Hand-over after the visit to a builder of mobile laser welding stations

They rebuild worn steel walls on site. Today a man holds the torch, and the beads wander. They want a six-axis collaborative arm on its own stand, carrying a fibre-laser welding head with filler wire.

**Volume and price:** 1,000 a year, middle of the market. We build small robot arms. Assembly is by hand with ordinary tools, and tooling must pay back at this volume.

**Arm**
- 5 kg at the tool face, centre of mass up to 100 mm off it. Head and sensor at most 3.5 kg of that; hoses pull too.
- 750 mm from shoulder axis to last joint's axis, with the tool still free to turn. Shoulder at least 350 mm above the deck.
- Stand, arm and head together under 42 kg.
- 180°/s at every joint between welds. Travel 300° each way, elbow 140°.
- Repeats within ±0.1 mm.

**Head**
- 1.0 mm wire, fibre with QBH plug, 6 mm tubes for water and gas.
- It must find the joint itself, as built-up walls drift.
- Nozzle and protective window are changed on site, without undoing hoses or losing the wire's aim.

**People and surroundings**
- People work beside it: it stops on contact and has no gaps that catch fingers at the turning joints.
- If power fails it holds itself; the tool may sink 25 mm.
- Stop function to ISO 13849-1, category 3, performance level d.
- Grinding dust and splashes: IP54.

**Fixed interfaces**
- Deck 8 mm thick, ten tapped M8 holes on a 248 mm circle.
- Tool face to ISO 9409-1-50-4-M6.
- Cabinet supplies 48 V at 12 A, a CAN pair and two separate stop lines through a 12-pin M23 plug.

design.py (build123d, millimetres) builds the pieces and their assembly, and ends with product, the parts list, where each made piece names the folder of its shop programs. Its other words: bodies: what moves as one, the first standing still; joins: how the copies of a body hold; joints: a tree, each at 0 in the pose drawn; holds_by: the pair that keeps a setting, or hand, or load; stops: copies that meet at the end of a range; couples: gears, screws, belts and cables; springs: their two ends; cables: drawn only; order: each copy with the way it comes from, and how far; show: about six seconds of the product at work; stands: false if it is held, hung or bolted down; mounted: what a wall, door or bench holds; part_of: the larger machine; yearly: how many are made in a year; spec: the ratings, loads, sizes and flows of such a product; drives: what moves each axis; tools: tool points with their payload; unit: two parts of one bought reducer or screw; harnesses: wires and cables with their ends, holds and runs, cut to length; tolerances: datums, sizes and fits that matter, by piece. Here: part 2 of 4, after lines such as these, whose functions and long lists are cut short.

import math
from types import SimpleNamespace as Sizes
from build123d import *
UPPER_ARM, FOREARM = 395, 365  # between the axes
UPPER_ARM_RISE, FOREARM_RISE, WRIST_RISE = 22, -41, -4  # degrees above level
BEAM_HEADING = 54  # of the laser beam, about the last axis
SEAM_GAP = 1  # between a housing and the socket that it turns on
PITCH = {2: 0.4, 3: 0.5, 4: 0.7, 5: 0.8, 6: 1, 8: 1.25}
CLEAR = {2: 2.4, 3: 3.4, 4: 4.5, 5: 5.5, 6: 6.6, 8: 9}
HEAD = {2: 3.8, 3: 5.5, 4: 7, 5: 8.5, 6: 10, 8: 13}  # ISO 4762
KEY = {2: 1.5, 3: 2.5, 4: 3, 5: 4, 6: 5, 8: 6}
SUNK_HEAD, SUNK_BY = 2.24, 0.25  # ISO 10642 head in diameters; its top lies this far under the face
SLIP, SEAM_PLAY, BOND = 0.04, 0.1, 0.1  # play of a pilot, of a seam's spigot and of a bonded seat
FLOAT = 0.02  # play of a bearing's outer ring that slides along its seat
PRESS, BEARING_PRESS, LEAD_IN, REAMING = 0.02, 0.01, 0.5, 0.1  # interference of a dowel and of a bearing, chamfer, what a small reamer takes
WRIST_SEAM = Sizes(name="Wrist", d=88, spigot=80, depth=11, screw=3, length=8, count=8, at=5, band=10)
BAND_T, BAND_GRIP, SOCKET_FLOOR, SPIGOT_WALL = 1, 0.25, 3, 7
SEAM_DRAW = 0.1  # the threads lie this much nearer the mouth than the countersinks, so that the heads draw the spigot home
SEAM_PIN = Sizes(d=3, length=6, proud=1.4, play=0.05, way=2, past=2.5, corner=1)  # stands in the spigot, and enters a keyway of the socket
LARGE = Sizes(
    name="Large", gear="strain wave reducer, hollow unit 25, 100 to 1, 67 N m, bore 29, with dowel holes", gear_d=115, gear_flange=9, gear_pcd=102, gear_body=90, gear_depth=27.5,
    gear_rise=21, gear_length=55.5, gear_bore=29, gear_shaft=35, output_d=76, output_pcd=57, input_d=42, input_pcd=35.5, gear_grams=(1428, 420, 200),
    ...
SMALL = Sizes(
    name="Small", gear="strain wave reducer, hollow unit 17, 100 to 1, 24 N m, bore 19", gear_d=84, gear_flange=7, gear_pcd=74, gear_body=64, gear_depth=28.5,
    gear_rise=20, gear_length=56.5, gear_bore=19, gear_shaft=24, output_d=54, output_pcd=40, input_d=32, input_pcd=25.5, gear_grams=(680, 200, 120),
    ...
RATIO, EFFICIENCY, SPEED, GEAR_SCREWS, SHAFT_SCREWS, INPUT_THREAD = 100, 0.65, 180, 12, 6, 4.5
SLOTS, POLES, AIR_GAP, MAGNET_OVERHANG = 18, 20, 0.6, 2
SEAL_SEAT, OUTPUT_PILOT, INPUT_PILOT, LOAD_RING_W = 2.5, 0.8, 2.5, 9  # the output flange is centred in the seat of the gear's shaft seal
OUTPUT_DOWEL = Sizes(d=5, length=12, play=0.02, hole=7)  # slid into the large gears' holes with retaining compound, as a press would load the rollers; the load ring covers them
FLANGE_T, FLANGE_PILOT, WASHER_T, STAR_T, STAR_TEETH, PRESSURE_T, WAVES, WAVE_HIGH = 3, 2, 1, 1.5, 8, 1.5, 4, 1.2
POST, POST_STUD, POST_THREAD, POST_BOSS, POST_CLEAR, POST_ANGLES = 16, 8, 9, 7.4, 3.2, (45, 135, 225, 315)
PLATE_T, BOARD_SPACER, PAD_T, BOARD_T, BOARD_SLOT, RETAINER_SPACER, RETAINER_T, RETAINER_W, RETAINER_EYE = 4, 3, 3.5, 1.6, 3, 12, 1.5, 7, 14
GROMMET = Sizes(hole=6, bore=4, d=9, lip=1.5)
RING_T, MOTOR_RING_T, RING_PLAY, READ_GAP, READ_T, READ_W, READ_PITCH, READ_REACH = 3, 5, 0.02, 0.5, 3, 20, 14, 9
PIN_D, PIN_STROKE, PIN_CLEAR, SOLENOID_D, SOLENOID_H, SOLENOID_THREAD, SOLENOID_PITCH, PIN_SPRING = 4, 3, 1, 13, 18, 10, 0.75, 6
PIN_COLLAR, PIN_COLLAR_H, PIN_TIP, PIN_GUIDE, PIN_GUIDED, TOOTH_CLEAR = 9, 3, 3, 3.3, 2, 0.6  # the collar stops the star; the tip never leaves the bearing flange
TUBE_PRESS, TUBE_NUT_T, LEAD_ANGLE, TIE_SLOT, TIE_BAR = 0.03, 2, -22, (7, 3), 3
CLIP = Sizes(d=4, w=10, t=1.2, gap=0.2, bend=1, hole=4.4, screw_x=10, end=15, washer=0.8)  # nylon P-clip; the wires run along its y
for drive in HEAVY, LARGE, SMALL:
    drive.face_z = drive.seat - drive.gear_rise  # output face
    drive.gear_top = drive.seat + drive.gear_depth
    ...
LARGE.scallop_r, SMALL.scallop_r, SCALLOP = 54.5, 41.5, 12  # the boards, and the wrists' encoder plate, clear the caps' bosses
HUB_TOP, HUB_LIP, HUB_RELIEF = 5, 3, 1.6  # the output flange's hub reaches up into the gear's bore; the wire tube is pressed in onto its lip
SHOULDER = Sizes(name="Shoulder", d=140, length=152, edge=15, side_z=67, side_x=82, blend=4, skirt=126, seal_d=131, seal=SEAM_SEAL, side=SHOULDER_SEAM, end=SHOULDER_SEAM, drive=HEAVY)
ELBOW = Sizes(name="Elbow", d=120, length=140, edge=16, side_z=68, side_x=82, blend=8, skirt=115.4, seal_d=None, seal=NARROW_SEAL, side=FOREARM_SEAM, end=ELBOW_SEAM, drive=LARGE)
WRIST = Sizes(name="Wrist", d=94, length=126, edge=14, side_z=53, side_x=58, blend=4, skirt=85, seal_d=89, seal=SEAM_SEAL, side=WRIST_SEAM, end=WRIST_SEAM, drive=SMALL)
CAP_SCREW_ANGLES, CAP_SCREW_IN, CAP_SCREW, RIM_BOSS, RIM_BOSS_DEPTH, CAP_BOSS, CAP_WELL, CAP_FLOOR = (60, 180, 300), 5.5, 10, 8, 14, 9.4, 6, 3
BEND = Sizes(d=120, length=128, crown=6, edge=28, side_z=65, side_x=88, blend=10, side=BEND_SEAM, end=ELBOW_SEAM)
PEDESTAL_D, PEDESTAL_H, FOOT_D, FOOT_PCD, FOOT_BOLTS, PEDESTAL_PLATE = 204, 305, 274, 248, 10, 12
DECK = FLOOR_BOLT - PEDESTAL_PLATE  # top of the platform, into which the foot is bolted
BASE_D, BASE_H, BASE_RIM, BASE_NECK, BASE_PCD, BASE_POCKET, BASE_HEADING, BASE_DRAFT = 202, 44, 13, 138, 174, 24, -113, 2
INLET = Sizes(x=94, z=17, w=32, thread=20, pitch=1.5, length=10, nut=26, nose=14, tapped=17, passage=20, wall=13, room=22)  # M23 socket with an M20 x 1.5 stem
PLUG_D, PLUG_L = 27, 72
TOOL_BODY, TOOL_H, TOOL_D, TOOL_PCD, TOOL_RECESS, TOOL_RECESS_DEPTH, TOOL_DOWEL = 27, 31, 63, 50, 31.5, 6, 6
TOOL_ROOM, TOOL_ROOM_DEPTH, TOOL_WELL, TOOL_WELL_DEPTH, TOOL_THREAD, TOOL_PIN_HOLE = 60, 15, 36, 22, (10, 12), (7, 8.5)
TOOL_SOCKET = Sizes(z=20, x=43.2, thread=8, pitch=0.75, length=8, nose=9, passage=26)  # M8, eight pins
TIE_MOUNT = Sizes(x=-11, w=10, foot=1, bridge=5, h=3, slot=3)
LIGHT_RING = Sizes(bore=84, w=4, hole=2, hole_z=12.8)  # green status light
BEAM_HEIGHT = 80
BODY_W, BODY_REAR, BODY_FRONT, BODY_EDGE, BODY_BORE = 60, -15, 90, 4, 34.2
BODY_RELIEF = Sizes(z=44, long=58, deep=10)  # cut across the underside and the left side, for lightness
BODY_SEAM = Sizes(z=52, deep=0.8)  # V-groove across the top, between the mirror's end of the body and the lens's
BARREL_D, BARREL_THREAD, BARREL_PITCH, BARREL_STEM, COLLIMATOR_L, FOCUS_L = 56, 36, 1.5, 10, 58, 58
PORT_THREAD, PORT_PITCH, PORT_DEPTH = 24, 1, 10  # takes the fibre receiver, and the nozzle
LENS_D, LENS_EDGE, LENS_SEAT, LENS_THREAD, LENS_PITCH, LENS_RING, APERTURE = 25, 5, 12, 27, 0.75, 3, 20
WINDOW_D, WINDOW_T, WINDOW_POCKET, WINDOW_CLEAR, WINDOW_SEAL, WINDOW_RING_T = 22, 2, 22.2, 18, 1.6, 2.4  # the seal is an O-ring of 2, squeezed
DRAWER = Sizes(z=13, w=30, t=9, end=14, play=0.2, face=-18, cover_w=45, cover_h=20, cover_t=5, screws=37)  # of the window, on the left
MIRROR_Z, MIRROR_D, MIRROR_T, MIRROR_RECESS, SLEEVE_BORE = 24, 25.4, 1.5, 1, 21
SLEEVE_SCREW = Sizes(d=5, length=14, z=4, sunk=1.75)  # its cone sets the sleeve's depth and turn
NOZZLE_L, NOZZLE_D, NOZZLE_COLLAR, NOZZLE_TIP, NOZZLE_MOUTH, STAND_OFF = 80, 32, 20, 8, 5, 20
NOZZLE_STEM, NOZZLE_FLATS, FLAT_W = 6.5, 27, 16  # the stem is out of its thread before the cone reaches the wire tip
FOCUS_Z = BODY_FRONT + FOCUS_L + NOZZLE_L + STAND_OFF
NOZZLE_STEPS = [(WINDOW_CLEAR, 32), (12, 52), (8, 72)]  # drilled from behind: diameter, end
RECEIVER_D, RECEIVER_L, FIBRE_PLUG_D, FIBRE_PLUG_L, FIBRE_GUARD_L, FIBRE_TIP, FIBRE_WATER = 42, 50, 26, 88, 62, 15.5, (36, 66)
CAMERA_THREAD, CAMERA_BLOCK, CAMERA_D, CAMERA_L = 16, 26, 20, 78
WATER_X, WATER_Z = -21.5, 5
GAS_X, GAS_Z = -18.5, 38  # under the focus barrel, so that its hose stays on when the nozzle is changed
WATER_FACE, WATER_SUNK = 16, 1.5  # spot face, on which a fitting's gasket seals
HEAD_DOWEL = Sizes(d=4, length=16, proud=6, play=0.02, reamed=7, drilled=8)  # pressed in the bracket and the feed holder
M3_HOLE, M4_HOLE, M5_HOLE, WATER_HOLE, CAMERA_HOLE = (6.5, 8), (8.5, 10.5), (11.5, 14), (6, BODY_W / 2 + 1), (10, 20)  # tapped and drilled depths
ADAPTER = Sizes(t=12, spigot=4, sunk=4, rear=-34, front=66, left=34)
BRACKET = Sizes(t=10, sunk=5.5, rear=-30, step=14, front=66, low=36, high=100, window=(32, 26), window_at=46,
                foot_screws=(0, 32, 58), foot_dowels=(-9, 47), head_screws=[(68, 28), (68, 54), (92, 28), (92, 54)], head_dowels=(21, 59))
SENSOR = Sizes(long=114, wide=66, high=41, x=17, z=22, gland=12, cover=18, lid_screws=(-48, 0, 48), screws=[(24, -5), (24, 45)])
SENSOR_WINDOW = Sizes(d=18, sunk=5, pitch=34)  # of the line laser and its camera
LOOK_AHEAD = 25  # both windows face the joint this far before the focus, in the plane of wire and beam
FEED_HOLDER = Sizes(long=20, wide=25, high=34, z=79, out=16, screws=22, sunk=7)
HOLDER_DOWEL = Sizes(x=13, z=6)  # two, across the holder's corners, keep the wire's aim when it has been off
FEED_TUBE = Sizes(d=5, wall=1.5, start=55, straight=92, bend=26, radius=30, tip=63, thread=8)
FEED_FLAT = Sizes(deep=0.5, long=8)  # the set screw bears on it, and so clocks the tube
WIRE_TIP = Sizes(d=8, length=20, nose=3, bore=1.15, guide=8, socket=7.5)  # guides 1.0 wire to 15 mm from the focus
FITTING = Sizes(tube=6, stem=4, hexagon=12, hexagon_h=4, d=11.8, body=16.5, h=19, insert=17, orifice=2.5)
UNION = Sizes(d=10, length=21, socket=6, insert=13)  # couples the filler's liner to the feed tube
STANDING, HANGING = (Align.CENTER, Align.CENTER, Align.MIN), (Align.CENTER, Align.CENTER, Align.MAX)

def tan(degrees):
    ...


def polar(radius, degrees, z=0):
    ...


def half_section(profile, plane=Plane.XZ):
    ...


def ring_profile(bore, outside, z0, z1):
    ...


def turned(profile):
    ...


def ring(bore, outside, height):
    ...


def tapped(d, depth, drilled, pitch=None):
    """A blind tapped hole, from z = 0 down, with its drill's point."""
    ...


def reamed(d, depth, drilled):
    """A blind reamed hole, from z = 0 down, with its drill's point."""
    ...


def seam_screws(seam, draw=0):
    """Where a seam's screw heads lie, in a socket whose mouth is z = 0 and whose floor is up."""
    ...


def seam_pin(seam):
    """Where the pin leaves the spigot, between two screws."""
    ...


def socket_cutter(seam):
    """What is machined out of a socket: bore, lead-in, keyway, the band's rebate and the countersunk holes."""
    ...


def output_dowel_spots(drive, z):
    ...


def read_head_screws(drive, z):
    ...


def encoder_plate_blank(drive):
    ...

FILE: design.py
def encoder_plate(drive):
    with BuildPart() as plate:
        extrude(encoder_plate_blank(drive), PLATE_T)
        Hole((drive.tube_bearing.bearing_d + FLOAT) / 2)  # the wire tube's bearing centres the read head, and floats: the gear alone locates the tube
        with Locations(*[polar(drive.post_r, angle) for angle in POST_ANGLES]):
            Hole(POST_CLEAR / 2)
        with Locations((-drive.pin_r, 0)):
            Hole(SOLENOID_THREAD / 2)
        with Locations(*read_head_screws(drive, 0)):
            Hole(CLEAR[2] / 2)
    return plate.part


def make_large_encoder_plate():
    return encoder_plate(LARGE)


def make_small_encoder_plate():
    return encoder_plate(SMALL)


def retaining_plate(drive):
    with BuildPart() as plate:
        with BuildSketch() as outline:
            SlotCenterToCenter(2 * drive.post_r, RETAINER_W)
            Circle(RETAINER_EYE / 2)
            fillet(outline.vertices().filter_by_position(Axis.X, -RETAINER_EYE, RETAINER_EYE), 4)
            Circle(GROMMET.hole / 2, mode=Mode.SUBTRACT)
            with PolarLocations(drive.post_r, 2):
                Circle(CLEAR[3] / 2, mode=Mode.SUBTRACT)
        extrude(amount=RETAINER_T)
    return plate.part


def make_large_retaining_plate():
    return retaining_plate(LARGE)


def make_small_retaining_plate():
    return retaining_plate(SMALL)


def board_outline(drive):
    with BuildSketch() as outline:
        Circle(drive.board_d / 2)
        with Locations((drive.plate_r - 2.7, drive.plate_r - 0.2)):  # flats, past which the wires come up
            Rectangle(200, 200, align=Align.MAX, mode=Mode.INTERSECT)
        with Locations(*[polar(drive.scallop_r, angle) for angle in CAP_SCREW_ANGLES]):
            Circle(SCALLOP / 2, mode=Mode.SUBTRACT)
        Circle(drive.tube / 2, mode=Mode.SUBTRACT)
        with Locations((-drive.pin_r, 0)):
            Circle(SOLENOID_D / 2 + 1, mode=Mode.SUBTRACT)
        Rectangle(drive.board_d, BOARD_SLOT, align=(Align.MAX, Align.CENTER), mode=Mode.SUBTRACT)  # the bus wires slip out here when the board is changed
    return outline.sketch


def drive_board(drive):
    with BuildPart() as board:
        extrude(board_outline(drive), BOARD_T)
        with Locations(*[polar(drive.post_r, angle) for angle in POST_ANGLES]):
            Hole(POST_CLEAR / 2)
    return board.part


def make_large_drive_board():
    return drive_board(LARGE)


def make_small_drive_board():
    return drive_board(SMALL)


# ================================================================ tool flange; its socket's mouth is z = 0
TOOL_BOLTS = [polar(TOOL_PCD / 2, angle) for angle in (45, 135, 225, 315)]
TOOL_PIN = polar(TOOL_PCD / 2, 0)
TOOL_OUTLET = Pos(-TOOL_SOCKET.x, 0, TOOL_SOCKET.z) * Rot(0, -90, 0)
LIGHT_INLET = Pos(0, LIGHT_RING.bore / 2, LIGHT_RING.hole_z) * Rot(-90, 0, 0)


def light_ring(outside=WRIST_SEAM.d):
    return turned(ring_profile(LIGHT_RING.bore, outside, WRIST_SEAM.band, WRIST_SEAM.band + LIGHT_RING.w))


def tool_flange_profile():
    seam, floor = WRIST_SEAM, TOOL_H - TOOL_RECESS_DEPTH
    return [(0, TOOL_WELL_DEPTH), (TOOL_WELL / 2, TOOL_WELL_DEPTH), (TOOL_WELL / 2, TOOL_ROOM_DEPTH), (TOOL_ROOM / 2, TOOL_ROOM_DEPTH),
            (TOOL_ROOM / 2, seam.depth), (seam.spigot / 2, seam.depth), (seam.spigot / 2, 0, LEAD_IN),
            (seam.d / 2 - BAND_T, 0), (seam.d / 2 - BAND_T, seam.depth), (seam.d / 2, seam.depth), (seam.d / 2, TOOL_BODY, 0.8), (TOOL_D / 2, TOOL_BODY),
            (TOOL_D / 2, TOOL_H, LEAD_IN), (TOOL_RECESS / 2, TOOL_H, LEAD_IN), (TOOL_RECESS / 2, floor), (0, floor)]


def make_tool_flange():
    with BuildPart() as flange:
        revolve(half_section(tool_flange_profile()))
        add(socket_cutter(WRIST_SEAM), mode=Mode.SUBTRACT)
        add(light_ring(WRIST_SEAM.d + 2), mode=Mode.SUBTRACT)
        with Locations(LIGHT_INLET):
            Hole(LIGHT_RING.hole / 2, (LIGHT_RING.bore - TOOL_ROOM) / 2 + 1)
        with Locations(*[spot + (0, 0, TOOL_H) for spot in TOOL_BOLTS]):
            add(tapped(6, *TOOL_THREAD), mode=Mode.SUBTRACT)
        with Locations(TOOL_PIN + (0, 0, TOOL_H)):
            Hole(TOOL_DOWEL / 2 + 0.005, TOOL_PIN_HOLE[0])
            Hole((TOOL_DOWEL - 0.2) / 2, TOOL_PIN_HOLE[1])
        with Locations(TOOL_OUTLET):
            Box(WRIST_SEAM.d, WRIST_SEAM.d, 4, align=(Align.CENTER, Align.CENTER, Align.MIN), mode=Mode.SUBTRACT)  # the socket's flat
            add(tapped(TOOL_SOCKET.thread, TOOL_SOCKET.length + 2, TOOL_SOCKET.passage, TOOL_SOCKET.pitch), mode=Mode.SUBTRACT)
    return flange.part


# ================================================================ welding head
RIGHT_FACE = Rot(-90, 0, 0)  # z points to the head's right
HEAD_DOWEL_HOLE = (HEAD_DOWEL.d + HEAD_DOWEL.play, HEAD_DOWEL.reamed, HEAD_DOWEL.drilled)
BRACKET_DOWELS = [(x, ADAPTER.t / 2) for x in BRACKET.foot_dowels] + [(x, BEAM_HEIGHT) for x in BRACKET.head_dowels]


def right_side(x, y, z):
    return Pos(x, y, z) * RIGHT_FACE


def adapter_outline():
    with BuildSketch() as outline:
        with Locations(((ADAPTER.front + ADAPTER.rear) / 2, (ADAPTER.left - BODY_W / 2) / 2)):
            RectangleRounded(ADAPTER.front - ADAPTER.rear, ADAPTER.left + BODY_W / 2, 4)
    return outline.sketch


def make_adapter_plate():
    """Lies on the tool face, z = 0, with x along the beam."""
    with BuildPart() as plate:
        extrude(adapter_outline(), ADAPTER.t)
        revolve(half_section([(0, -ADAPTER.spigot), ((TOOL_RECESS - SLIP) / 2, -ADAPTER.spigot, LEAD_IN), ((TOOL_RECESS - SLIP) / 2, 0), (0, 0)]))
        with Locations(*[spot + (0, 0, ADAPTER.t) for spot in TOOL_BOLTS]):
            CounterBoreHole(CLEAR[6] / 2, 11 / 2, ADAPTER.sunk, ADAPTER.t)
        with Locations(TOOL_PIN):
            Hole((TOOL_DOWEL - PRESS) / 2, ADAPTER.t)
        with Locations(*[Pos(x, -BODY_W / 2, ADAPTER.t / 2) * Rot(90, 0, 0) for x in BRACKET.foot_screws]):
            add(tapped(5, *M5_HOLE), mode=Mode.SUBTRACT)
        with Locations(*[Pos(x, -BODY_W / 2, ADAPTER.t / 2) * Rot(90, 0, 0) for x in BRACKET.foot_dowels]):
            add(reamed(*HEAD_DOWEL_HOLE), mode=Mode.SUBTRACT)
    return plate.part


def bracket_holes():
    """Along the beam and above the tool face: the M5 holes, and the sensor's M4 holes."""
    return [(x, ADAPTER.t / 2) for x in BRACKET.foot_screws] + [(x, y) for y, x in BRACKET.head_screws], [(x, y) for y, x in SENSOR.screws]


def bracket_outline():
    b = BRACKET
    with BuildSketch() as outline:
        Polygon((b.rear, 0), (b.front, 0), (b.front, b.high), (b.step, b.high), (b.step, b.low), (b.rear, b.low), align=None)
        fillet(outline.vertices(), 5)
        with Locations(((b.step + b.front) / 2, b.window_at)):
            RectangleRounded(*b.window, 5, mode=Mode.SUBTRACT)
    return outline.sketch


def make_head_bracket():
    with BuildPart() as bracket:
        extrude(bracket_outline(), BRACKET.t)
        sunk, plain = bracket_holes()
        with Locations(*[(x, y, BRACKET.t) for x, y in sunk]):
            CounterBoreHole(CLEAR[5] / 2, 9 / 2, BRACKET.sunk)
        with Locations(*plain):
            Hole(CLEAR[4] / 2)
        with Locations(*BRACKET_DOWELS):
            Hole((HEAD_DOWEL.d - PRESS) / 2)
    return bracket.part


BODY_SCREWS = [(up - BEAM_HEIGHT, z) for up, z in BRACKET.head_screws]
HOLDER_SCREWS = [(side * FEED_HOLDER.screws / 2, FEED_HOLDER.z) for side in (-1, 1)]
HOLDER_DOWELS = [(side * HOLDER_DOWEL.x, side * HOLDER_DOWEL.z) for side in (-1, 1)]  # from the holder's middle: up, and toward the fibre
BODY_DOWELS = [(0, z) for z in BRACKET.head_dowels] + [(x, FEED_HOLDER.z - back) for x, back in HOLDER_DOWELS]
WATER_PORTS = [right_side(WATER_X, BODY_W / 2 - WATER_SUNK, WATER_Z), right_side(WATER_X, WATER_SUNK - BODY_W / 2, WATER_Z) * Rot(180, 0, 0)]
SLEEVE_PORT = right_side(0, -BODY_W / 2, SLEEVE_SCREW.z) * Rot(180, 0, 0)
CAMERA_PORT = Pos(BODY_W / 2, 0, MIRROR_Z) * Rot(0, 90, 0)


def make_head_body():
    with BuildPart() as body:
        with BuildSketch(Plane.XY.offset(BODY_REAR)) as outline:
            Rectangle(BODY_W, BODY_W)
            chamfer(outline.vertices(), BODY_EDGE)
        extrude(amount=BODY_FRONT - BODY_REAR)
        Hole(BODY_BORE / 2)
        with Locations((0, 0, BODY_RELIEF.z)):
            with PolarLocations(BODY_W / 2, 2, 180, 180):
                Box(2 * BODY_RELIEF.deep, BODY_W, BODY_RELIEF.long, mode=Mode.SUBTRACT)
        with BuildSketch(Plane.XZ), Locations((BODY_W / 2, BODY_SEAM.z)):
            RegularPolygon(BODY_SEAM.deep, 4)
        extrude(amount=BODY_W / 2, both=True, mode=Mode.SUBTRACT)
        with Locations(Pos(0, 0, BODY_FRONT), Pos(0, 0, BODY_REAR) * Rot(180, 0, 0)):
            Hole(BARREL_THREAD / 2, BARREL_STEM + 1.5)
            Hole((BARREL_THREAD - BARREL_PITCH) / 2, BARREL_STEM + 4)
        with Locations(CAMERA_PORT):
            add(tapped(CAMERA_THREAD, *CAMERA_HOLE, 1), mode=Mode.SUBTRACT)
        with Locations(*[right_side(x, BODY_W / 2, z) for x, z in BODY_SCREWS]):
            add(tapped(5, *M5_HOLE), mode=Mode.SUBTRACT)
        with Locations(*[right_side(x, BODY_W / 2, z) for x, z in HOLDER_SCREWS]):
            add(tapped(4, *M4_HOLE), mode=Mode.SUBTRACT)
        with Locations(*[right_side(x, BODY_W / 2, z) for x, z in BODY_DOWELS]):
            add(reamed(*HEAD_DOWEL_HOLE), mode=Mode.SUBTRACT)
        with Locations(SLEEVE_PORT):
            Hole(SLEEVE_SCREW.d / 2, BODY_W / 2)
        with Locations(*WATER_PORTS):  # cooling water
            Cylinder(WATER_FACE / 2, 2 * WATER_SUNK, align=STANDING, mode=Mode.SUBTRACT)
            add(tapped(5, *WATER_HOLE), mode=Mode.SUBTRACT)
    return body.part


def barrel_profile(outside, length, port):
    """A lens barrel: its stem, under z = 0, screws into the head's body and holds the lens; the port is at the far end."""
    stem, seat = BARREL_THREAD / 2, LENS_SEAT - BARREL_STEM
    lens_core, port_core = (LENS_THREAD - LENS_PITCH) / 2, (PORT_THREAD - PORT_PITCH) / 2
    return [(LENS_THREAD / 2, -BARREL_STEM), (stem, -BARREL_STEM, 0.8), (stem, 0), *outside, (PORT_THREAD / 2, length), (PORT_THREAD / 2, length - PORT_DEPTH),
            (port_core, length - PORT_DEPTH), *port, (port[-1][0], seat), ((LENS_D + BOND) / 2, seat), ((LENS_D + BOND) / 2, seat - 2),
            (lens_core, seat - 2), (lens_core, seat - 3.5), (LENS_THREAD / 2, seat - 3.5)]


def collimator_profile():
    floor = LENS_SEAT - BARREL_STEM + 4
    outside = [(BARREL_D / 2, 0, 1), (BARREL_D / 2, 24, 1), (25, 24), (25, COLLIMATOR_L - 8), (RECEIVER_D / 2 + 1, COLLIMATOR_L)]
    return barrel_profile(outside, COLLIMATOR_L, [((PORT_THREAD - PORT_PITCH) / 2, floor), (APERTURE / 2, floor)])


def focus_barrel_profile():
    floor = FOCUS_L - PORT_DEPTH - 3
    outside = [(BARREL_D / 2, 0, 1), (BARREL_D / 2, 26, 1), (23, 26), (NOZZLE_D / 2 + 1, FOCUS_L)]
    return barrel_profile(outside, FOCUS_L, [((PORT_THREAD - PORT_PITCH) / 2, floor), (WINDOW_CLEAR / 2, floor)])


THREAD_RELIEF = 2.5


def thread_relief(d):
    return half_section(ring_profile(d - 2, d + 1, -THREAD_RELIEF, 0))


def barrel(profile):
    with BuildPart() as piece:
        revolve(half_section(profile))
        revolve(thread_relief(BARREL_THREAD), mode=Mode.SUBTRACT)
    return piece.part


def make_collimator_barrel():
    return barrel(collimator_profile())


GAS_PORT, GAS_HOLE = Pos(GAS_X, 0, GAS_Z) * Rot(0, -90, 0), 13
DRAWER_FACE = Plane((0, DRAWER.face, DRAWER.z), x_dir=(1, 0, 0), z_dir=(0, -1, 0))
DRAWER_SCREWS = [Location(DRAWER_FACE) * Pos(side * DRAWER.screws / 2, 0, 0) for side in (-1, 1)]
DRAWER_SLOT, DRAWER_SEAT = DRAWER.end - DRAWER.face + 0.5, DRAWER.cover_h + 1  # depth of the slot, width of the cover's seat
WINDOW_Z = DRAWER.z + DRAWER.t / 2 - WINDOW_RING_T - WINDOW_SEAL - WINDOW_T  # its seat in the drawer


def make_focus_barrel():
    """Its thread is timed like the body's, so that the drawer comes to the left and the gas port below."""
    with BuildPart() as piece:
        add(barrel(focus_barrel_profile()))
        with Locations(DRAWER_FACE):
            Box(BARREL_D, DRAWER_SEAT, BARREL_D, align=STANDING, mode=Mode.SUBTRACT)
        with BuildSketch(DRAWER_FACE):
            SlotOverall(DRAWER.w, DRAWER.t)
        extrude(amount=-DRAWER_SLOT, mode=Mode.SUBTRACT)
        with Locations(*DRAWER_SCREWS):
            add(tapped(3, *M3_HOLE), mode=Mode.SUBTRACT)
        with Locations(GAS_PORT):  # shielding gas
            Box(FLAT_W, BARREL_D, BARREL_D, align=STANDING, mode=Mode.SUBTRACT)
            Hole(5 / 2, GAS_HOLE)
    return piece.part


def drawer_tongue():
    with BuildSketch() as tongue:
        SlotOverall(DRAWER.w - DRAWER.play, DRAWER.t - DRAWER.play)
    return tongue.sketch


def make_window_drawer():
    """Comes out sideways with the window, its O-ring and its ring, once two thumb screws are off; in the focus barrel's frame."""
    with BuildPart() as drawer:
        with BuildSketch(DRAWER_FACE):
            Rectangle(DRAWER.cover_w, DRAWER.cover_h)
        extrude(amount=DRAWER.cover_t)
        with BuildSketch(DRAWER_FACE):
            add(drawer_tongue())
        extrude(amount=DRAWER.face - DRAWER.end)
        with Locations(*DRAWER_SCREWS):
            Hole(CLEAR[3] / 2)
        with Locations((0, 0, WINDOW_Z)):
            Hole(WINDOW_CLEAR / 2)
            Cylinder(WINDOW_POCKET / 2, DRAWER.t, align=STANDING, mode=Mode.SUBTRACT)
    return drawer.part


def window_ring_profile():
    """The O-ring presses it on the front wall of the drawer's slot, where it seals the gas in; its chamfer leads it in. z = 0 is the window's seat."""
    low = WINDOW_T + WINDOW_SEAL
    return [(WINDOW_CLEAR / 2, low), (WINDOW_D / 2, low), (WINDOW_D / 2, low + WINDOW_RING_T, 0.8), (WINDOW_CLEAR / 2, low + WINDOW_RING_T)]


def make_window_ring():
    return turned(window_ring_profile())


def nozzle_profile():
    bores = [*NOZZLE_STEPS, (NOZZLE_MOUTH, NOZZLE_L)]
    steps = [corner for (wide, z), (narrow, _) in zip(bores, bores[1:]) for corner in ((wide / 2, z), (narrow / 2, z + (wide - narrow) / 2 / tan(59)))]
    return [(bores[0][0] / 2, -NOZZLE_STEM), (PORT_THREAD / 2, -NOZZLE_STEM, LEAD_IN), (PORT_THREAD / 2, 0), (NOZZLE_D / 2, 0, LEAD_IN),
            (NOZZLE_D / 2, NOZZLE_COLLAR), (NOZZLE_TIP / 2, NOZZLE_L), (NOZZLE_MOUTH / 2, NOZZLE_L), *steps[::-1]]


def make_nozzle():
    with BuildPart() as nozzle:
        revolve(half_section(nozzle_profile()))
        revolve(thread_relief(PORT_THREAD), mode=Mode.SUBTRACT)
        with Locations(*[Pos(side * NOZZLE_FLATS / 2, 0, NOZZLE_COLLAR / 2) * Rot(0, side * 90, 0) for side in (-1, 1)]):  # for a spanner
            Box(FLAT_W, NOZZLE_D, 4, align=STANDING, mode=Mode.SUBTRACT)
    return nozzle.part


MIRROR_PLANE = Plane((0, 0, MIRROR_Z), x_dir=(0, 1, 0), z_dir=(1, 0, 1))  # turns the view of the weld up into the camera
SLEEVE_D, SLEEVE_Z = BODY_BORE - SLIP, BODY_REAR + BARREL_STEM + 1
SLEEVE_DIMPLE = SLEEVE_PORT * Pos(0, 0, (SLEEVE_D - BODY_W) / 2)
MIRROR_SEAT = (MIRROR_D * math.sqrt(2) + 2 * BOND, MIRROR_D + 2 * BOND)


def mirror_sleeve_profile():
    top = MIRROR_Z + SLEEVE_D / 2 + 0.5
    return [(SLEEVE_BORE / 2, SLEEVE_Z), (SLEEVE_D / 2, SLEEVE_Z, LEAD_IN), (SLEEVE_D / 2, top), (SLEEVE_BORE / 2, top)]


def make_mirror_sleeve():
    r = SLEEVE_SCREW.d / 2
    with BuildPart() as sleeve:
        revolve(half_section(mirror_sleeve_profile()))
        split(bisect_by=MIRROR_PLANE, keep=Keep.BOTTOM)
        with BuildSketch(MIRROR_PLANE):
            SlotOverall(*MIRROR_SEAT, rotation=90)
        extrude(amount=-MIRROR_RECESS, mode=Mode.SUBTRACT)
        with Locations(SLEEVE_DIMPLE):
            add(turned([(0, 1), (r + 1, 1), (1, 1 - r), (1, -r), (0, -r - 1 / tan(59))]), mode=Mode.SUBTRACT)
    return sleeve.part


HOLDER_DOWEL_HOLE = (HEAD_DOWEL.d - PRESS, HEAD_DOWEL.length - HEAD_DOWEL.proud, HEAD_DOWEL.length - HEAD_DOWEL.proud + 1)
FEED_FLAT_AT = right_side(0, FEED_TUBE.d / 2 - FEED_FLAT.deep, FEED_HOLDER.z - FEED_TUBE.start)


def make_feed_holder():
    """Lies on the head's right side, z = 0, with y along the beam."""
    f = FEED_HOLDER
    with BuildPart() as holder:
        Box(f.high, f.long, f.wide, align=(Align.CENTER, Align.CENTER, Align.MIN))
        with Locations(*[(x, 0, f.wide) for x, _ in HOLDER_SCREWS]):
            CounterBoreHole(CLEAR[4] / 2, 8 / 2, f.sunk)
        with Locations(Pos(0, 0, f.out) * Rot(90, 0, 0)):
            Hole(FEED_TUBE.d / 2 + 0.1)
        with Locations((0, 0, f.wide)):
            Hole(4 / 2, f.wide - f.out)  # M4 set screw
        with Locations(*[Pos(*spot) * Rot(180, 0, 0) for spot in HOLDER_DOWELS]):
            add(reamed(*HOLDER_DOWEL_HOLE), mode=Mode.SUBTRACT)
    return holder.part


def make_feed_tube():
    """Leads the filler to the weld; it starts at the origin along z and bends toward -y."""
    t = FEED_TUBE
    with BuildPart() as tube:
        with BuildLine(Plane.YZ) as path:
            Line((0, 0), (0, t.straight))
            way = polar(1, 90 + t.bend)
            end = Vector(-t.radius, t.straight) + polar(t.radius, t.bend)
            TangentArc((0, t.straight), (end.X, end.Y), tangent=(0, 1))
            Line((end.X, end.Y), (end.X + way.X * t.tip, end.Y + way.Y * t.tip))
        with BuildSketch():
            Circle(t.d / 2)
            Circle(t.d / 2 - t.wall, mode=Mode.SUBTRACT)
        sweep(path=path.line)
        with Locations(FEED_FLAT_AT):
            Box(t.d, FEED_FLAT.long, t.wall, align=STANDING, mode=Mode.SUBTRACT)
    return tube.part


def wire_tip_profile():
    """The feed tube's end lies on z = 0."""
    t, core = WIRE_TIP, (FEED_TUBE.d - PITCH[FEED_TUBE.d]) / 2
    funnel = t.length - t.guide
    return [(FEED_TUBE.d / 2, -t.socket), (t.d / 2, -t.socket, 0.3), (t.d / 2, funnel - 2), (t.nose / 2, t.length), (t.bore / 2, t.length), (t.bore / 2, funnel),
            (core, funnel - (core - t.bore / 2) / tan(59)), (core, 1.5), (FEED_TUBE.d / 2, 1.5)]


def make_wire_tip():
    return turned(wire_tip_profile())


# ================================================================ bought parts of a drive
def gear_case(drive):  # the unit is closed, with its teeth, rollers and seals inside
    """Circular spline and the crossed roller bearing's outer ring. The unit seats on z = 0, with its output up."""
    with BuildPart() as case:
        with Locations((0, 0, -drive.gear_depth)):
            Cylinder(drive.gear_body / 2, drive.gear_depth + drive.gear_rise - 1, align=STANDING)
        chamfer(case.edges().filter_by(GeomType.CIRCLE), 0.8)
        Cylinder(drive.gear_d / 2, drive.gear_flange, align=STANDING)
        with Locations((0, 0, drive.gear_flange)):
            with PolarLocations(drive.gear_pcd / 2, GEAR_SCREWS):
                Hole(drive.screw / 2 + 0.25, drive.gear_flange)
        with BuildSketch(Plane.XY.offset(-0.8 * drive.gear_depth)):  # joint of the input cover
            Circle(drive.gear_body / 2 + 1)
            Circle(drive.gear_body / 2 - 0.4, mode=Mode.SUBTRACT)
        extrude(amount=0.5, mode=Mode.SUBTRACT)
        with Locations((0, 0, -drive.gear_depth)):
            with PolarLocations(0.43 * drive.gear_body, 6, start_angle=30):  # sunk screws of the cover
                Cylinder(0.035 * drive.gear_body, 4, mode=Mode.SUBTRACT)
        with Locations((0, 0, 2)):
            Cylinder(drive.output_d / 2 + 0.45, drive.gear_rise, align=STANDING, mode=Mode.SUBTRACT)
        Hole(drive.gear_shaft / 2 + 0.45)
    return case.part


def gear_output(drive):
    """Flexspline's boss and the crossed roller bearing's inner ring."""
    with BuildPart() as disc:
        with Locations((0, 0, 2.3)):
            Cylinder(drive.output_d / 2, drive.gear_rise - 2.3, align=STANDING)
        chamfer(disc.edges().filter_by(GeomType.CIRCLE), LEAD_IN)
        with Locations((0, 0, drive.gear_rise)):
            with PolarLocations(drive.output_pcd / 2, GEAR_SCREWS):
                Hole(drive.screw / 2, drive.output_thread)
            if drive.dowel_angles:
                with Locations(*output_dowel_spots(drive, 0)):
                    Hole((OUTPUT_DOWEL.d + OUTPUT_DOWEL.play) / 2, OUTPUT_DOWEL.hole)
            Cylinder(drive.gear_shaft / 2 + SEAL_SEAT, 2, mode=Mode.SUBTRACT)
        Hole(drive.gear_shaft / 2 + 0.45)
    return disc.part


def gear_input(drive):
    """The wave generator's hollow shaft."""
    low = drive.seat - drive.input_z
    with BuildPart() as shaft:
        with Locations((0, 0, low)):
            Cylinder(drive.gear_shaft / 2, drive.gear_length, align=STANDING)
            Cylinder(drive.input_d / 2, -drive.gear_depth - 0.4 - low, align=STANDING)
            with PolarLocations(drive.input_pcd / 2, SHAFT_SCREWS):
                Hole(3 / 2, INPUT_THREAD)
        Hole(drive.gear_bore / 2)
        chamfer(shaft.faces().sort_by(Axis.Z)[-1].edges(), LEAD_IN)
    return shaft.part


def stator(drive):
    with BuildPart() as stack:
        with BuildSketch(Plane.XY.offset(drive.stack_z)):
            Circle(drive.motor_d / 2)
            Circle(drive.stator_bore / 2, mode=Mode.SUBTRACT)
            with PolarLocations(drive.stator_bore / 2, SLOTS):
                Rectangle(2.4, 1.2, mode=Mode.SUBTRACT)
        extrude(amount=drive.stack)
    return stack.part


def windings(drive):
    inner, outer = drive.stator_bore / 2 + 1.3, drive.motor_d / 2 - drive.motor_rim
    with BuildPart() as coils:
        for root, crown in (drive.stack_z, drive.stack_z - drive.winding), (drive.stack_top, drive.stack_top + drive.winding):
            revolve(half_section([(inner, root), (outer, root), (outer, crown, 1.2), (inner, crown, 1.2)]))
            with Locations((0, 0, crown)):
                with PolarLocations((inner + outer) / 2, SLOTS, 180 / SLOTS):
                    Box(outer - inner + 2, 1, drive.winding, mode=Mode.SUBTRACT)
    return coils.part


def rotor(drive):
    outer = drive.stator_bore / 2 - AIR_GAP
    with BuildPart() as magnets:
        with BuildSketch(Plane.XY.offset(drive.stack_z - MAGNET_OVERHANG)):
            Circle(outer)
            Circle(drive.rotor_bore / 2, mode=Mode.SUBTRACT)
            with PolarLocations(outer, POLES):
                Rectangle(5, 0.5, mode=Mode.SUBTRACT)
        extrude(amount=drive.stack + 2 * MAGNET_OVERHANG)
        chamfer(magnets.edges().filter_by(GeomType.CIRCLE).group_by(SortBy.RADIUS)[0], 0.4)
    return magnets.part


def bearing_inner(drive):
    bore, outer = drive.journal / 2, drive.inner_ring / 2
    return turned([(bore, 0, 0.3), (outer, 0), (outer, drive.bearing_w), (bore, drive.bearing_w, 0.3)])

def bearing_outer(drive):
    bore, outer = drive.inner_ring / 2 + 0.1, drive.bearing_d / 2
    return turned([(bore, 0), (outer, 0, 0.3), (outer, drive.bearing_w, 0.3), (bore, drive.bearing_w)])


def wave_washer(drive):
    swing = (WAVE_HIGH + drive.wave_preload - drive.wave_t) / 2
    rims = [Edge.make_spline([polar(d / 2, a, swing + swing * math.cos(math.radians(WAVES * a))) for a in range(0, 360, 9)], periodic=True)
            for d in (drive.journal + 0.3, drive.washer_d)]
    with BuildPart() as washer:
        extrude(Face.make_surface_from_curves(*rims), amount=drive.wave_t, dir=(0, 0, 1))
    return washer.part


def motor_encoder_ring(drive):
    return turned(ring_profile(drive.output_ring + 2, drive.motor_ring, drive.ring_top - MOTOR_RING_T, drive.ring_top))


def output_encoder_ring(drive):
    bore, hub, low = (drive.tube_bearing.journal + RING_PLAY) / 2, drive.tube / 2, drive.ring_top - RING_T
    return turned([(bore, low, 0.3), (drive.output_ring / 2, low), (drive.output_ring / 2, drive.ring_top), (hub, drive.ring_top), (hub, drive.plate_z), (bore, drive.plate_z)])


def tube_nut(drive):
    with BuildPart() as nut:
        with BuildSketch(Plane.XY.offset(0.4)):
            RegularPolygon(drive.tube_nut / 2, 6, major_radius=False)
        extrude(amount=TUBE_NUT_T - 0.4)
        Cylinder(drive.tube / 2, TUBE_NUT_T, align=STANDING)  # this face bears on the inner ring only
        Hole(drive.tube_bearing.journal / 2)
    return nut.part


def thermal_pad(drive):
    with BuildPart() as pad:
        Box(drive.pad.wide, drive.pad.long, PAD_T, align=HANGING)
    return pad.part


def tie_mount():
    m = TIE_MOUNT
    with BuildPart() as mount:
        Box(m.w, m.w, m.foot, align=HANGING)
        Box(m.bridge + 1, m.bridge, m.h, align=HANGING)
        with Locations((0, 0, -m.foot)):
            Box(m.slot, m.w, m.h - m.foot - 0.8, align=HANGING, mode=Mode.SUBTRACT)
    return mount.part


def read_head(drive):
    near, far = drive.tube_bearing.bearing_d / 2 + 0.2, drive.motor_ring / 2 + READ_REACH
    with BuildPart() as head:
        with BuildSketch(Plane.XY.offset(drive.plate_z)):
            with Locations((0, (near + far) / 2)):
                RectangleRounded(READ_W, far - near, 2)
        extrude(amount=-READ_T)
        with Locations(*read_head_screws(drive, drive.plate_z)):
            Hole(2 / 2)
    return head.part


def edge_bush(drive):
    """Lines the mouth of the wire tube."""
    bore, outer, mouth, top = drive.tube_bore / 2, (drive.tube_bore - BOND) / 2 + 1, drive.flange_z, drive.flange_z + HUB_LIP - 0.2
    return turned([(bore, mouth - 1, 0.8), (outer + 2, mouth - 1, 0.3), (outer + 2, mouth), (outer, mouth), (outer, top, 0.3), (bore, top)])


ARMATURE_Z, ARMATURE_H, ARMATURE_D = PLATE_T + 1 + PIN_STROKE, 8, 6
RELEASE_STEM, RELEASE_KNOB = 2.5, 7  # with the cap off, a finger pulls the pin by this knob


def solenoid_case():
    """Its nose ends at z = 0, the underside of the encoder plate."""
    bore, room, stem, top = PIN_D / 2 + 0.05, ARMATURE_D / 2 + 0.05, RELEASE_STEM / 2 + 0.1, PLATE_T + SOLENOID_H
    return turned([(bore, 0), (SOLENOID_THREAD / 2, 0), (SOLENOID_THREAD / 2, PLATE_T), (SOLENOID_D / 2, PLATE_T), (SOLENOID_D / 2, top, LEAD_IN), (stem, top),
                   (stem, ARMATURE_Z + ARMATURE_H), (room, ARMATURE_Z + ARMATURE_H), (room, ARMATURE_Z - PIN_STROKE), (bore, ARMATURE_Z - PIN_STROKE)])


def brake_pin(drive):
    tip, collar, knob = -POST - PIN_GUIDED, drive.star_z + STAR_T + PIN_CLEAR - drive.plate_z, PLATE_T + SOLENOID_H + PIN_STROKE + 2
    r, stem, pole = PIN_D / 2, RELEASE_STEM / 2, ARMATURE_Z + ARMATURE_H
    return turned([(0, tip), (PIN_TIP / 2, tip, LEAD_IN), (PIN_TIP / 2, collar), (PIN_COLLAR / 2, collar, 0.3), (PIN_COLLAR / 2, collar + PIN_COLLAR_H), (r, collar + PIN_COLLAR_H),
                   (r, -PIN_SPRING - 1), (3.5, -PIN_SPRING - 1), (3.5, -PIN_SPRING), (r, -PIN_SPRING), (r, ARMATURE_Z), (ARMATURE_D / 2, ARMATURE_Z), (ARMATURE_D / 2, pole),
                   (stem, pole), (stem, knob), (RELEASE_KNOB / 2, knob), (RELEASE_KNOB / 2, knob + 2, LEAD_IN), (0, knob + 2)])


SPRING_D, SPRING_WIRE, SPRING_COILS, SPRING_FREE = 5.6, 0.3, 7, 12  # 0.23 N on the dropped pin, six times its weight, and 0.46 N on the lifted one


def brake_spring():
    return ring(SPRING_D - 2 * SPRING_WIRE, SPRING_D, PIN_SPRING)


def grommet():
    g = GROMMET
    with BuildPart() as rubber:
        with Locations((0, 0, g.lip / 2), (0, 0, -RETAINER_T - g.lip / 2)):
            Cylinder(g.d / 2, g.lip)
        fillet(rubber.edges(), 0.4 * g.lip)
        Cylinder(g.hole / 2, RETAINER_T, align=HANGING)
        Hole(g.bore / 2)
        fillet(rubber.edges().filter_by(GeomType.CIRCLE).filter_by(lambda rim: abs(rim.radius - g.bore / 2) < 0.01), 0.2 * g.lip)
    return rubber.part


def post():
    with BuildPart() as standoff:
        with BuildSketch():
            RegularPolygon(5.5 / 2, 6, major_radius=False)
        extrude(amount=POST)
        revolve(half_section([(0, -POST_STUD), (1.5, -POST_STUD, 0.3), (1.5, 0), (0, 0)]))
        with Locations((0, 0, POST)):
            Hole(3 / 2, POST_THREAD)
    return standoff.part


# ================================================================ standard parts
def keyed(profile, top, key, depth):
    with BuildPart() as screw:
        revolve(half_section(profile))
        with BuildSketch(Plane.XY.offset(top)):
            RegularPolygon(key / 2, 6, major_radius=False)
        extrude(amount=-depth, mode=Mode.SUBTRACT)
    return screw.part


def cap_screw(d, length):
    return keyed([(0, -length), (d / 2, -length, d / 10), (d / 2, 0), (HEAD[d] / 2, 0), (HEAD[d] / 2, d, d / 10), (0, d)], d, KEY[d], d / 2)


def sunk_screw(d, length):
    head = SUNK_HEAD * d / 2
    return keyed([(0, -length), (d / 2, -length, d / 10), (d / 2, d / 2 - head), (head, 0), (0, 0)], 0, KEY[d] - 0.5, 0.44 * d)


def set_screw(d, length, cone=None):
    return keyed([(0, -length), (d / 2, -length, cone or d / 10), (d / 2, 0), (0, 0)], 0, d / 2, d / 2)


def dowel(d, length):
    return turned([(0, 0), (d / 2, 0, d / 10), (d / 2, length, d / 10), (0, length)])


THUMB_SCREW = Sizes(length=10, collar=6, head=12, rim=2.5, h=7.5, grooves=34)  # DIN 464, M3


def thumb_screw():
    t, under = THUMB_SCREW, THUMB_SCREW.h - THUMB_SCREW.rim
    with BuildPart() as screw:
        revolve(half_section([(0, -t.length), (3 / 2, -t.length, 0.3), (3 / 2, 0), (t.collar / 2, 0), (t.collar / 2, under), (t.head / 2, under, 0.3), (t.head / 2, t.h, 0.3), (0, t.h)]))
        with Locations((0, 0, under)), PolarLocations(t.head / 2, t.grooves):  # knurl
            Box(0.6, 0.6, t.rim, rotation=(0, 0, 45), align=STANDING, mode=Mode.SUBTRACT)
    return screw.part


def cable_clip():
    c = CLIP
    loop, bend, axis, upper = (c.d + c.t) / 2, c.bend + c.t / 2, c.d / 2 + c.t, 1.5 * c.t + c.gap  # to the middle of the band
    fall = math.degrees(math.asin((axis - upper - bend) / (loop + bend)))
    knee = polar(loop + bend, fall).X
    with BuildPart() as band:
        with BuildLine(Plane.XZ) as path:
            Line((c.end, c.t / 2), (0, c.t / 2))
            CenterArc((0, axis), loop, -90, -270 - fall)
            CenterArc((knee, upper + bend), bend, 180 - fall, 90 + fall)
            Line((knee, upper), (c.end, upper))
        with BuildSketch(Plane((c.end, 0, c.t / 2), x_dir=(0, 1, 0), z_dir=(-1, 0, 0))):
            Rectangle(c.w, c.t)
        sweep(path=path.line)
        with Locations((c.screw_x, 0)):
            Hole(c.hole / 2)
        fillet(band.edges().filter_by(Axis.Z).group_by(Axis.X)[-1], 0.4 * c.w)
    return band.part


def o_ring(bore, cord):
    with BuildPart() as seal:
        Torus((bore + cord) / 2, cord / 2)
    return seal.part


def panel_socket(thread, length, nut, nose_d, nose):
    """A circular socket: threaded stem under z = 0, hexagon, coupling nose."""
    with BuildPart() as socket:
        with BuildSketch():
            RegularPolygon(nut / 2, 6, major_radius=False, rotation=30)
        extrude(amount=3)
        revolve(half_section([(0, -length), (thread / 2, -length, LEAD_IN), (thread / 2, 0), (nose_d / 2, 1), (nose_d / 2, nose, 0.3),
                              (nose_d / 2 - 1, nose), (nose_d / 2 - 1, nose - 2), (0, nose - 2)]))
    return socket.part


def socket_cap():
    return turned([(4, 4), (5.5, 4), (5.5, TOOL_SOCKET.nose + 2, 0.8), (0, TOOL_SOCKET.nose + 2), (0, TOOL_SOCKET.nose), (4, TOOL_SOCKET.nose)])


def base_plug():
    r, nose = PLUG_D / 2, INLET.nose
    with BuildPart() as plug:
        revolve(half_section([(0, nose), (11.5, nose), (11.5, 5), (r, 5, 1), (r, 22, 1), (r - 2, 22), (r - 2, 25), (r - 0.5, 25), (r - 0.5, PLUG_L - 16),
                              (10, PLUG_L - 12), (10, PLUG_L, 2), (0, PLUG_L)]))
        with BuildSketch(Plane.XY.offset(PLUG_L - 11)):  # gland nut
            RegularPolygon(11.5, 6, major_radius=False)
        extrude(amount=7)
    return plug.part


def hose_fitting():
    f = FITTING
    with BuildPart() as fitting:
        with BuildSketch():
            RegularPolygon(f.hexagon / 2, 6, major_radius=False)
        extrude(amount=f.hexagon_h)
        revolve(half_section([(0, -f.stem), (2.5, -f.stem, 0.48), (2.5, 0), (f.d / 2, 0), (f.d / 2, f.body, 0.6), (0, f.body)]))
        Hole(f.orifice / 2)
        with Locations((0, 0, f.h)):
            Hole(f.tube / 2 + 0.1, f.insert)
            Hole(f.tube / 2 + 1, f.h - f.body + 6)
    return fitting.part


def release_collar():
    f = FITTING
    bore, sleeve, lip = f.tube / 2 + 0.1, f.tube / 2 + 0.95, f.tube / 2 + 2
    return turned([(bore, f.body - 4.5), (sleeve, f.body - 4.5), (sleeve, f.body + 1.1), (lip, f.body + 1.1), (lip, f.h, 0.3), (bore, f.h)])


def feed_union():
    """The feed tube's end lies on z = 0."""
    r, tube, way_through, rear = UNION.d / 2, FEED_TUBE.d / 2, FEED_TUBE.d / 2 - FEED_TUBE.wall, UNION.socket - UNION.length
    return turned([(way_through, 0), (tube, 0), (tube, UNION.socket), (r, UNION.socket, 1), (r, 0), (r - 1, -1), (r - 1, -4), (r, -5), (r, rear, 1), (tube, rear),
                   (tube, rear + UNION.insert), (way_through, rear + UNION.insert)])


def lens():
    with BuildPart() as glass:
        with BuildSketch(Plane.XZ):
            with BuildLine():
                Polyline((0, LENS_EDGE + 1), (0, 0), (LENS_D / 2 - 0.3, 0), (LENS_D / 2, 0.3), (LENS_D / 2, LENS_EDGE), (APERTURE / 2 + 1, LENS_EDGE))
                TangentArc((0, LENS_EDGE + 1), (APERTURE / 2 + 1, LENS_EDGE), tangent=(1, 0))
            make_face()
        revolve()
    return glass.part


def mirror_glass():
    r = MIRROR_D / 2
    with BuildPart() as glass:
        with BuildSketch():
            Ellipse(r * math.sqrt(2), r, rotation=90)
        extrude(amount=MIRROR_T)
    return glass.part


def fibre_receiver():
    r, bore = RECEIVER_D / 2, FIBRE_TIP / 2
    with BuildPart() as receiver:
        revolve(half_section([(bore, -8), (PORT_THREAD / 2, -8, LEAD_IN), (PORT_THREAD / 2, 0), (r, 0, 1), (r, 14, 1), (r - 4, 14), (r - 4, 18), (r - 1, 18, 1),
                              (r - 1, 40, 1), (r - 5, 40), (r - 5, RECEIVER_L, 1), (bore, RECEIVER_L)]))
        with Locations((0, 0, 29)):
            with PolarLocations(r, 12):  # grip of the locking ring
                Cylinder(2, 22, mode=Mode.SUBTRACT)
    return receiver.part


FIBRE_PORTS = [Pos(side * (FIBRE_PLUG_D / 2 - 2), 0, z) * Rot(0, side * 90, 0) for side, z in zip((-1, 1), FIBRE_WATER)]


def fibre_plug():
    r, end = FIBRE_PLUG_D / 2, FIBRE_PLUG_L + FIBRE_GUARD_L
    with BuildPart() as plug:
        revolve(half_section([(0, -40), (FIBRE_TIP / 2, -40, 1), (FIBRE_TIP / 2, 0), (r, 0, 1), (r, FIBRE_PLUG_L - 12), (r + 2.5, FIBRE_PLUG_L - 12),
                              (r + 2.5, FIBRE_PLUG_L, 2), (6.5, FIBRE_PLUG_L), (5.5, end), (0, end)]))
        with Locations((0, 0, FIBRE_PLUG_L - 6)):
            with PolarLocations(r + 3.5, 10):  # grip of the guard's nut
                Cylinder(2, 12, mode=Mode.SUBTRACT)
        with Locations(*FIBRE_PORTS):
            Box(16, FIBRE_PLUG_D, 4, align=(Align.CENTER, Align.CENTER, Align.MIN), mode=Mode.SUBTRACT)
            Hole(5 / 2, 5)
    return plug.part


def camera_elbow():
    with BuildPart() as elbow:
        Box(CAMERA_BLOCK, CAMERA_BLOCK, CAMERA_BLOCK - 2, align=(Align.CENTER, Align.CENTER, Align.MIN))
        chamfer(elbow.edges().group_by(Axis.Z)[-1].sort_by(Axis.X)[-1], 8)
        with BuildSketch(Plane.YZ.offset(CAMERA_BLOCK / 2)):  # two knobs tilt its mirror, and centre the view
            with Locations((-7, 7), (7, 7)):
                Circle(4)
        extrude(amount=10)
        revolve(half_section(ring_profile(CAMERA_THREAD - 4, CAMERA_THREAD, -8, 0)))
    return elbow.part


def camera_tube():
    r = CAMERA_D / 2
    return turned([(0, 0), (r - 1.5, 0), (r - 1.5, CAMERA_L - 22), (r, CAMERA_L - 22), (r, CAMERA_L, 1), (0, CAMERA_L)])


SENSOR_FOOT = Vector(-BEAM_HEIGHT, BODY_W / 2 + BRACKET.t, 0)


def seam_sensor():
    """Square to the head, with its mounting face on y = 0. Mirrors in the front cover turn its laser line and its view out through the slanted windows."""
    s, joint = SENSOR, Vector(0, LOOK_AHEAD, FOCUS_Z) - SENSOR_FOOT
    windows = [Vector(s.x, (s.wide + side * SENSOR_WINDOW.pitch) / 2, s.z + s.long / 2 - SENSOR_WINDOW.sunk) for side in (-1, 1)]
    with BuildPart() as case:
        with Locations((s.x, s.wide / 2, s.z)):
            Box(s.high, s.wide, s.long)
        chamfer(case.edges(), 1.5)
        with BuildSketch(Plane((s.x, s.wide / 2, s.z + s.long / 2 - s.cover))):  # seam of the front cover
            Rectangle(s.high + 2, s.wide + 2)
            RectangleRounded(s.high - 2, s.wide - 2, 2, mode=Mode.SUBTRACT)
        extrude(amount=1, mode=Mode.SUBTRACT)
        with Locations(*[right_side(s.x, s.wide, s.z + along) for along in s.lid_screws]):
            Hole(3.5, 2)
            add(keyed([(0, -2), (HEAD[3] / 2, -2), (HEAD[3] / 2, 0, 0.3), (0, 0)], 0, KEY[3], 1.5))
        with Locations(*[Plane(window, z_dir=joint - window) for window in windows]):
            Cylinder(SENSOR_WINDOW.d / 2, s.cover, align=STANDING, mode=Mode.SUBTRACT)
        with Locations(*[right_side(x, 0, z) for x, z in s.screws]):
            Hole(4 / 2, 8)
        with Locations((s.x, s.wide / 2, s.z - s.long / 2)):  # cable gland
            add(turned([(0, -s.gland), (6, -s.gland, 2), (6, 0), (0, 0)]))
    return case.part


# ================================================================ the axes, in the working pose
def rising(degrees):
    return Vector(math.cos(math.radians(degrees)), 0, math.sin(math.radians(degrees)))


def frame(origin, x, z):
    return Location(Plane(origin, x_dir=x, z_dir=z))


def point(place, *xyz):
    return [round(v, 3) for v in (place * Pos(*xyz)).position]


def way(place, *xyz):
    return [round(v, 6) for v in (place * Pos(*xyz)).position - place.position]


UP, BACK = Vector(0, 0, 1), Vector(0, 1, 0)
ALONG_ARM, ALONG_FOREARM, ALONG_WRIST, ALONG_TOOL = rising(UPPER_ARM_RISE), rising(FOREARM_RISE), rising(WRIST_RISE), rising(WRIST_RISE + 90)
WRIST_STEP = WRIST.side_z + SEAM_GAP + WRIST.side_x
DECK_AT = Pos(0, 0, DECK)
BASE_AT = DECK_AT * Pos(0, 0, PEDESTAL_H) * Rot(0, 0, BASE_HEADING)
J1_AT = frame(BASE_AT.position + UP * (BASE_H + SEAM_GAP), BACK, UP)
SHOULDER_POINT = J1_AT.position + UP * SHOULDER.side_z + BACK * (SHOULDER.side_x + SEAM_GAP + SHOULDER.side_z)
BEND_POINT = SHOULDER_POINT + ALONG_ARM * UPPER_ARM
ELBOW_POINT = BEND_POINT - BACK * (BEND.side_z + SEAM_GAP + ELBOW.side_z)
WRIST_POINT = ELBOW_POINT + ALONG_FOREARM * FOREARM
J2_AT = frame(SHOULDER_POINT - BACK * SHOULDER.side_z, ALONG_ARM, BACK)
BEND_AT = frame(BEND_POINT - BACK * BEND.side_z, -ALONG_ARM, BACK)
J3_AT = frame(ELBOW_POINT + BACK * ELBOW.side_z, ALONG_FOREARM, -BACK)
J4_AT = frame(WRIST_POINT + BACK * WRIST.side_z, -ALONG_FOREARM, -BACK)
J5_AT = frame(WRIST_POINT + BACK * WRIST_STEP + ALONG_WRIST * WRIST.side_z, -BACK, -ALONG_WRIST)
J6_AT = frame(WRIST_POINT + (BACK + ALONG_WRIST) * WRIST_STEP + ALONG_TOOL * WRIST.side_z, -ALONG_WRIST, -ALONG_TOOL)
TOOL_AT = frame(J6_AT.position + ALONG_TOOL * SEAM_GAP, ALONG_WRIST, ALONG_TOOL) * Rot(0, 0, BEAM_HEADING)
FACE_AT = TOOL_AT * Pos(0, 0, TOOL_H)
HEAD_AT = FACE_AT * frame((0, 0, BEAM_HEIGHT), (0, 0, 1), (1, 0, 0))

# ================================================================ parts list, places, joins and order of assembly
GREY, BLUE, BLACK = "#a9adab paint", "#1c55a6 plastic", "#17181a anodised aluminium"
CAST, BAR, SHEET, STAINLESS = "aluminium A356", "aluminium 6061-T6", "aluminium 5052-H32", "stainless steel 304"
BRONZE, BRASS, SHAFTING, SPRING_STEEL = "phosphor bronze", "brass C360", "stainless steel 303", "spring steel"
PIECES, PLACES, BODIES, JOINS, ORDER = {}, {}, {"stand": []}, [], []


def put(name, entry, body, places):
    """Lists a piece and its copies; gives the copies' names."""
    PIECES[name] = entry
    known = PLACES.setdefault(name, [])
    names = [f"{name}-{len(known) + k + 1}" for k in range(len(places))]
    known += places
    BODIES.setdefault(body, []).extend(names)
    return names


def made(name, material, finish, body, *places):
    return put(name, {"folder": name.lower().replace(" ", "_"), "material": material, "finish": finish}, body, places)


def bought(name, sold_as, body, *places, **data):
    return put(name, {"bought": sold_as, **data}, body, places)


def screws(d, length, body, place, spots, grade=""):  # all screws and posts are set with removable thread locker, which is not listed as a join
    return bought(f"Screw M{d}x{length}", f"ISO4762 M{d}x{length} {grade}".strip(), body, *[place * (s if isinstance(s, Location) else Pos(s)) for s in spots])


def thread(d, start, end, male=False, pitch=None):
    return {"male": male, "d": d, "pitch": pitch or PITCH[d], "from": list(start), "to": list(end)}


def step(names, place, *xyz, travel=40):
    return {"put": names, "from": way(place, *xyz), "travel": travel}


def group(name, steps, place, *xyz, travel=40):
    return [{"group": name, "steps": steps}, step([f"@{name}"], place, *xyz, travel=travel)]


def join(first, second, how):
    JOINS.extend([a, b, how] for a in first for b in second)


def clock(seam, spigot, body, socket):
    """The step that presses a seam's pin into its spigot."""
    at = socket * seam_pin(seam)
    pin = bought("Seam pin", f"ISO2338 {SEAM_PIN.d}x{SEAM_PIN.length}", body, at * Pos(0, 0, SEAM_PIN.proud - SEAM_PIN.length))
    join(pin, spigot, "press")
    return step(pin, at, 0, 0, 1, travel=10)


def close_seam(seam, body, socket):
    """The steps that drive the radial screws through a socket into its spigot, and stretch the band over their heads."""
    spots = [socket * spot * Pos(0, 0, SEAM_DRAW) for spot in seam_screws(seam, SEAM_DRAW)]
    names = bought(f"Seam screw M{seam.screw}x{seam.length}", f"ISO10642 M{seam.screw}x{seam.length}", body, *spots)
    return [*[step([name], spot, 0, 0, 1, travel=14) for name, spot in zip(names, spots)],
            step(made(f"{seam.name} band", "rubber EPDM", "#b2b8b8 rubber", body, socket), socket, 0, 0, -1, travel=seam.band + 1)]


def clip_on(at):
    """The steps that screw a P-clip of the bus wires to the stand."""
    legs = 2 * CLIP.t + CLIP.gap
    clip = bought("Cable clip", f"nylon P-clip {CLIP.d} mm, {CLIP.w} wide, M4, black", "stand", at * Pos(-CLIP.screw_x, 0, 0), material="PA6", finish="black plastic", flexible=True)
    washer = bought("Clip washer", "ISO7089 M4", "stand", at * Pos(0, 0, legs))
    return [step(names, at, 0, 0, 1) for names in (clip, washer, screws(4, 10, "stand", at, [(0, 0, legs + CLIP.washer)]))]
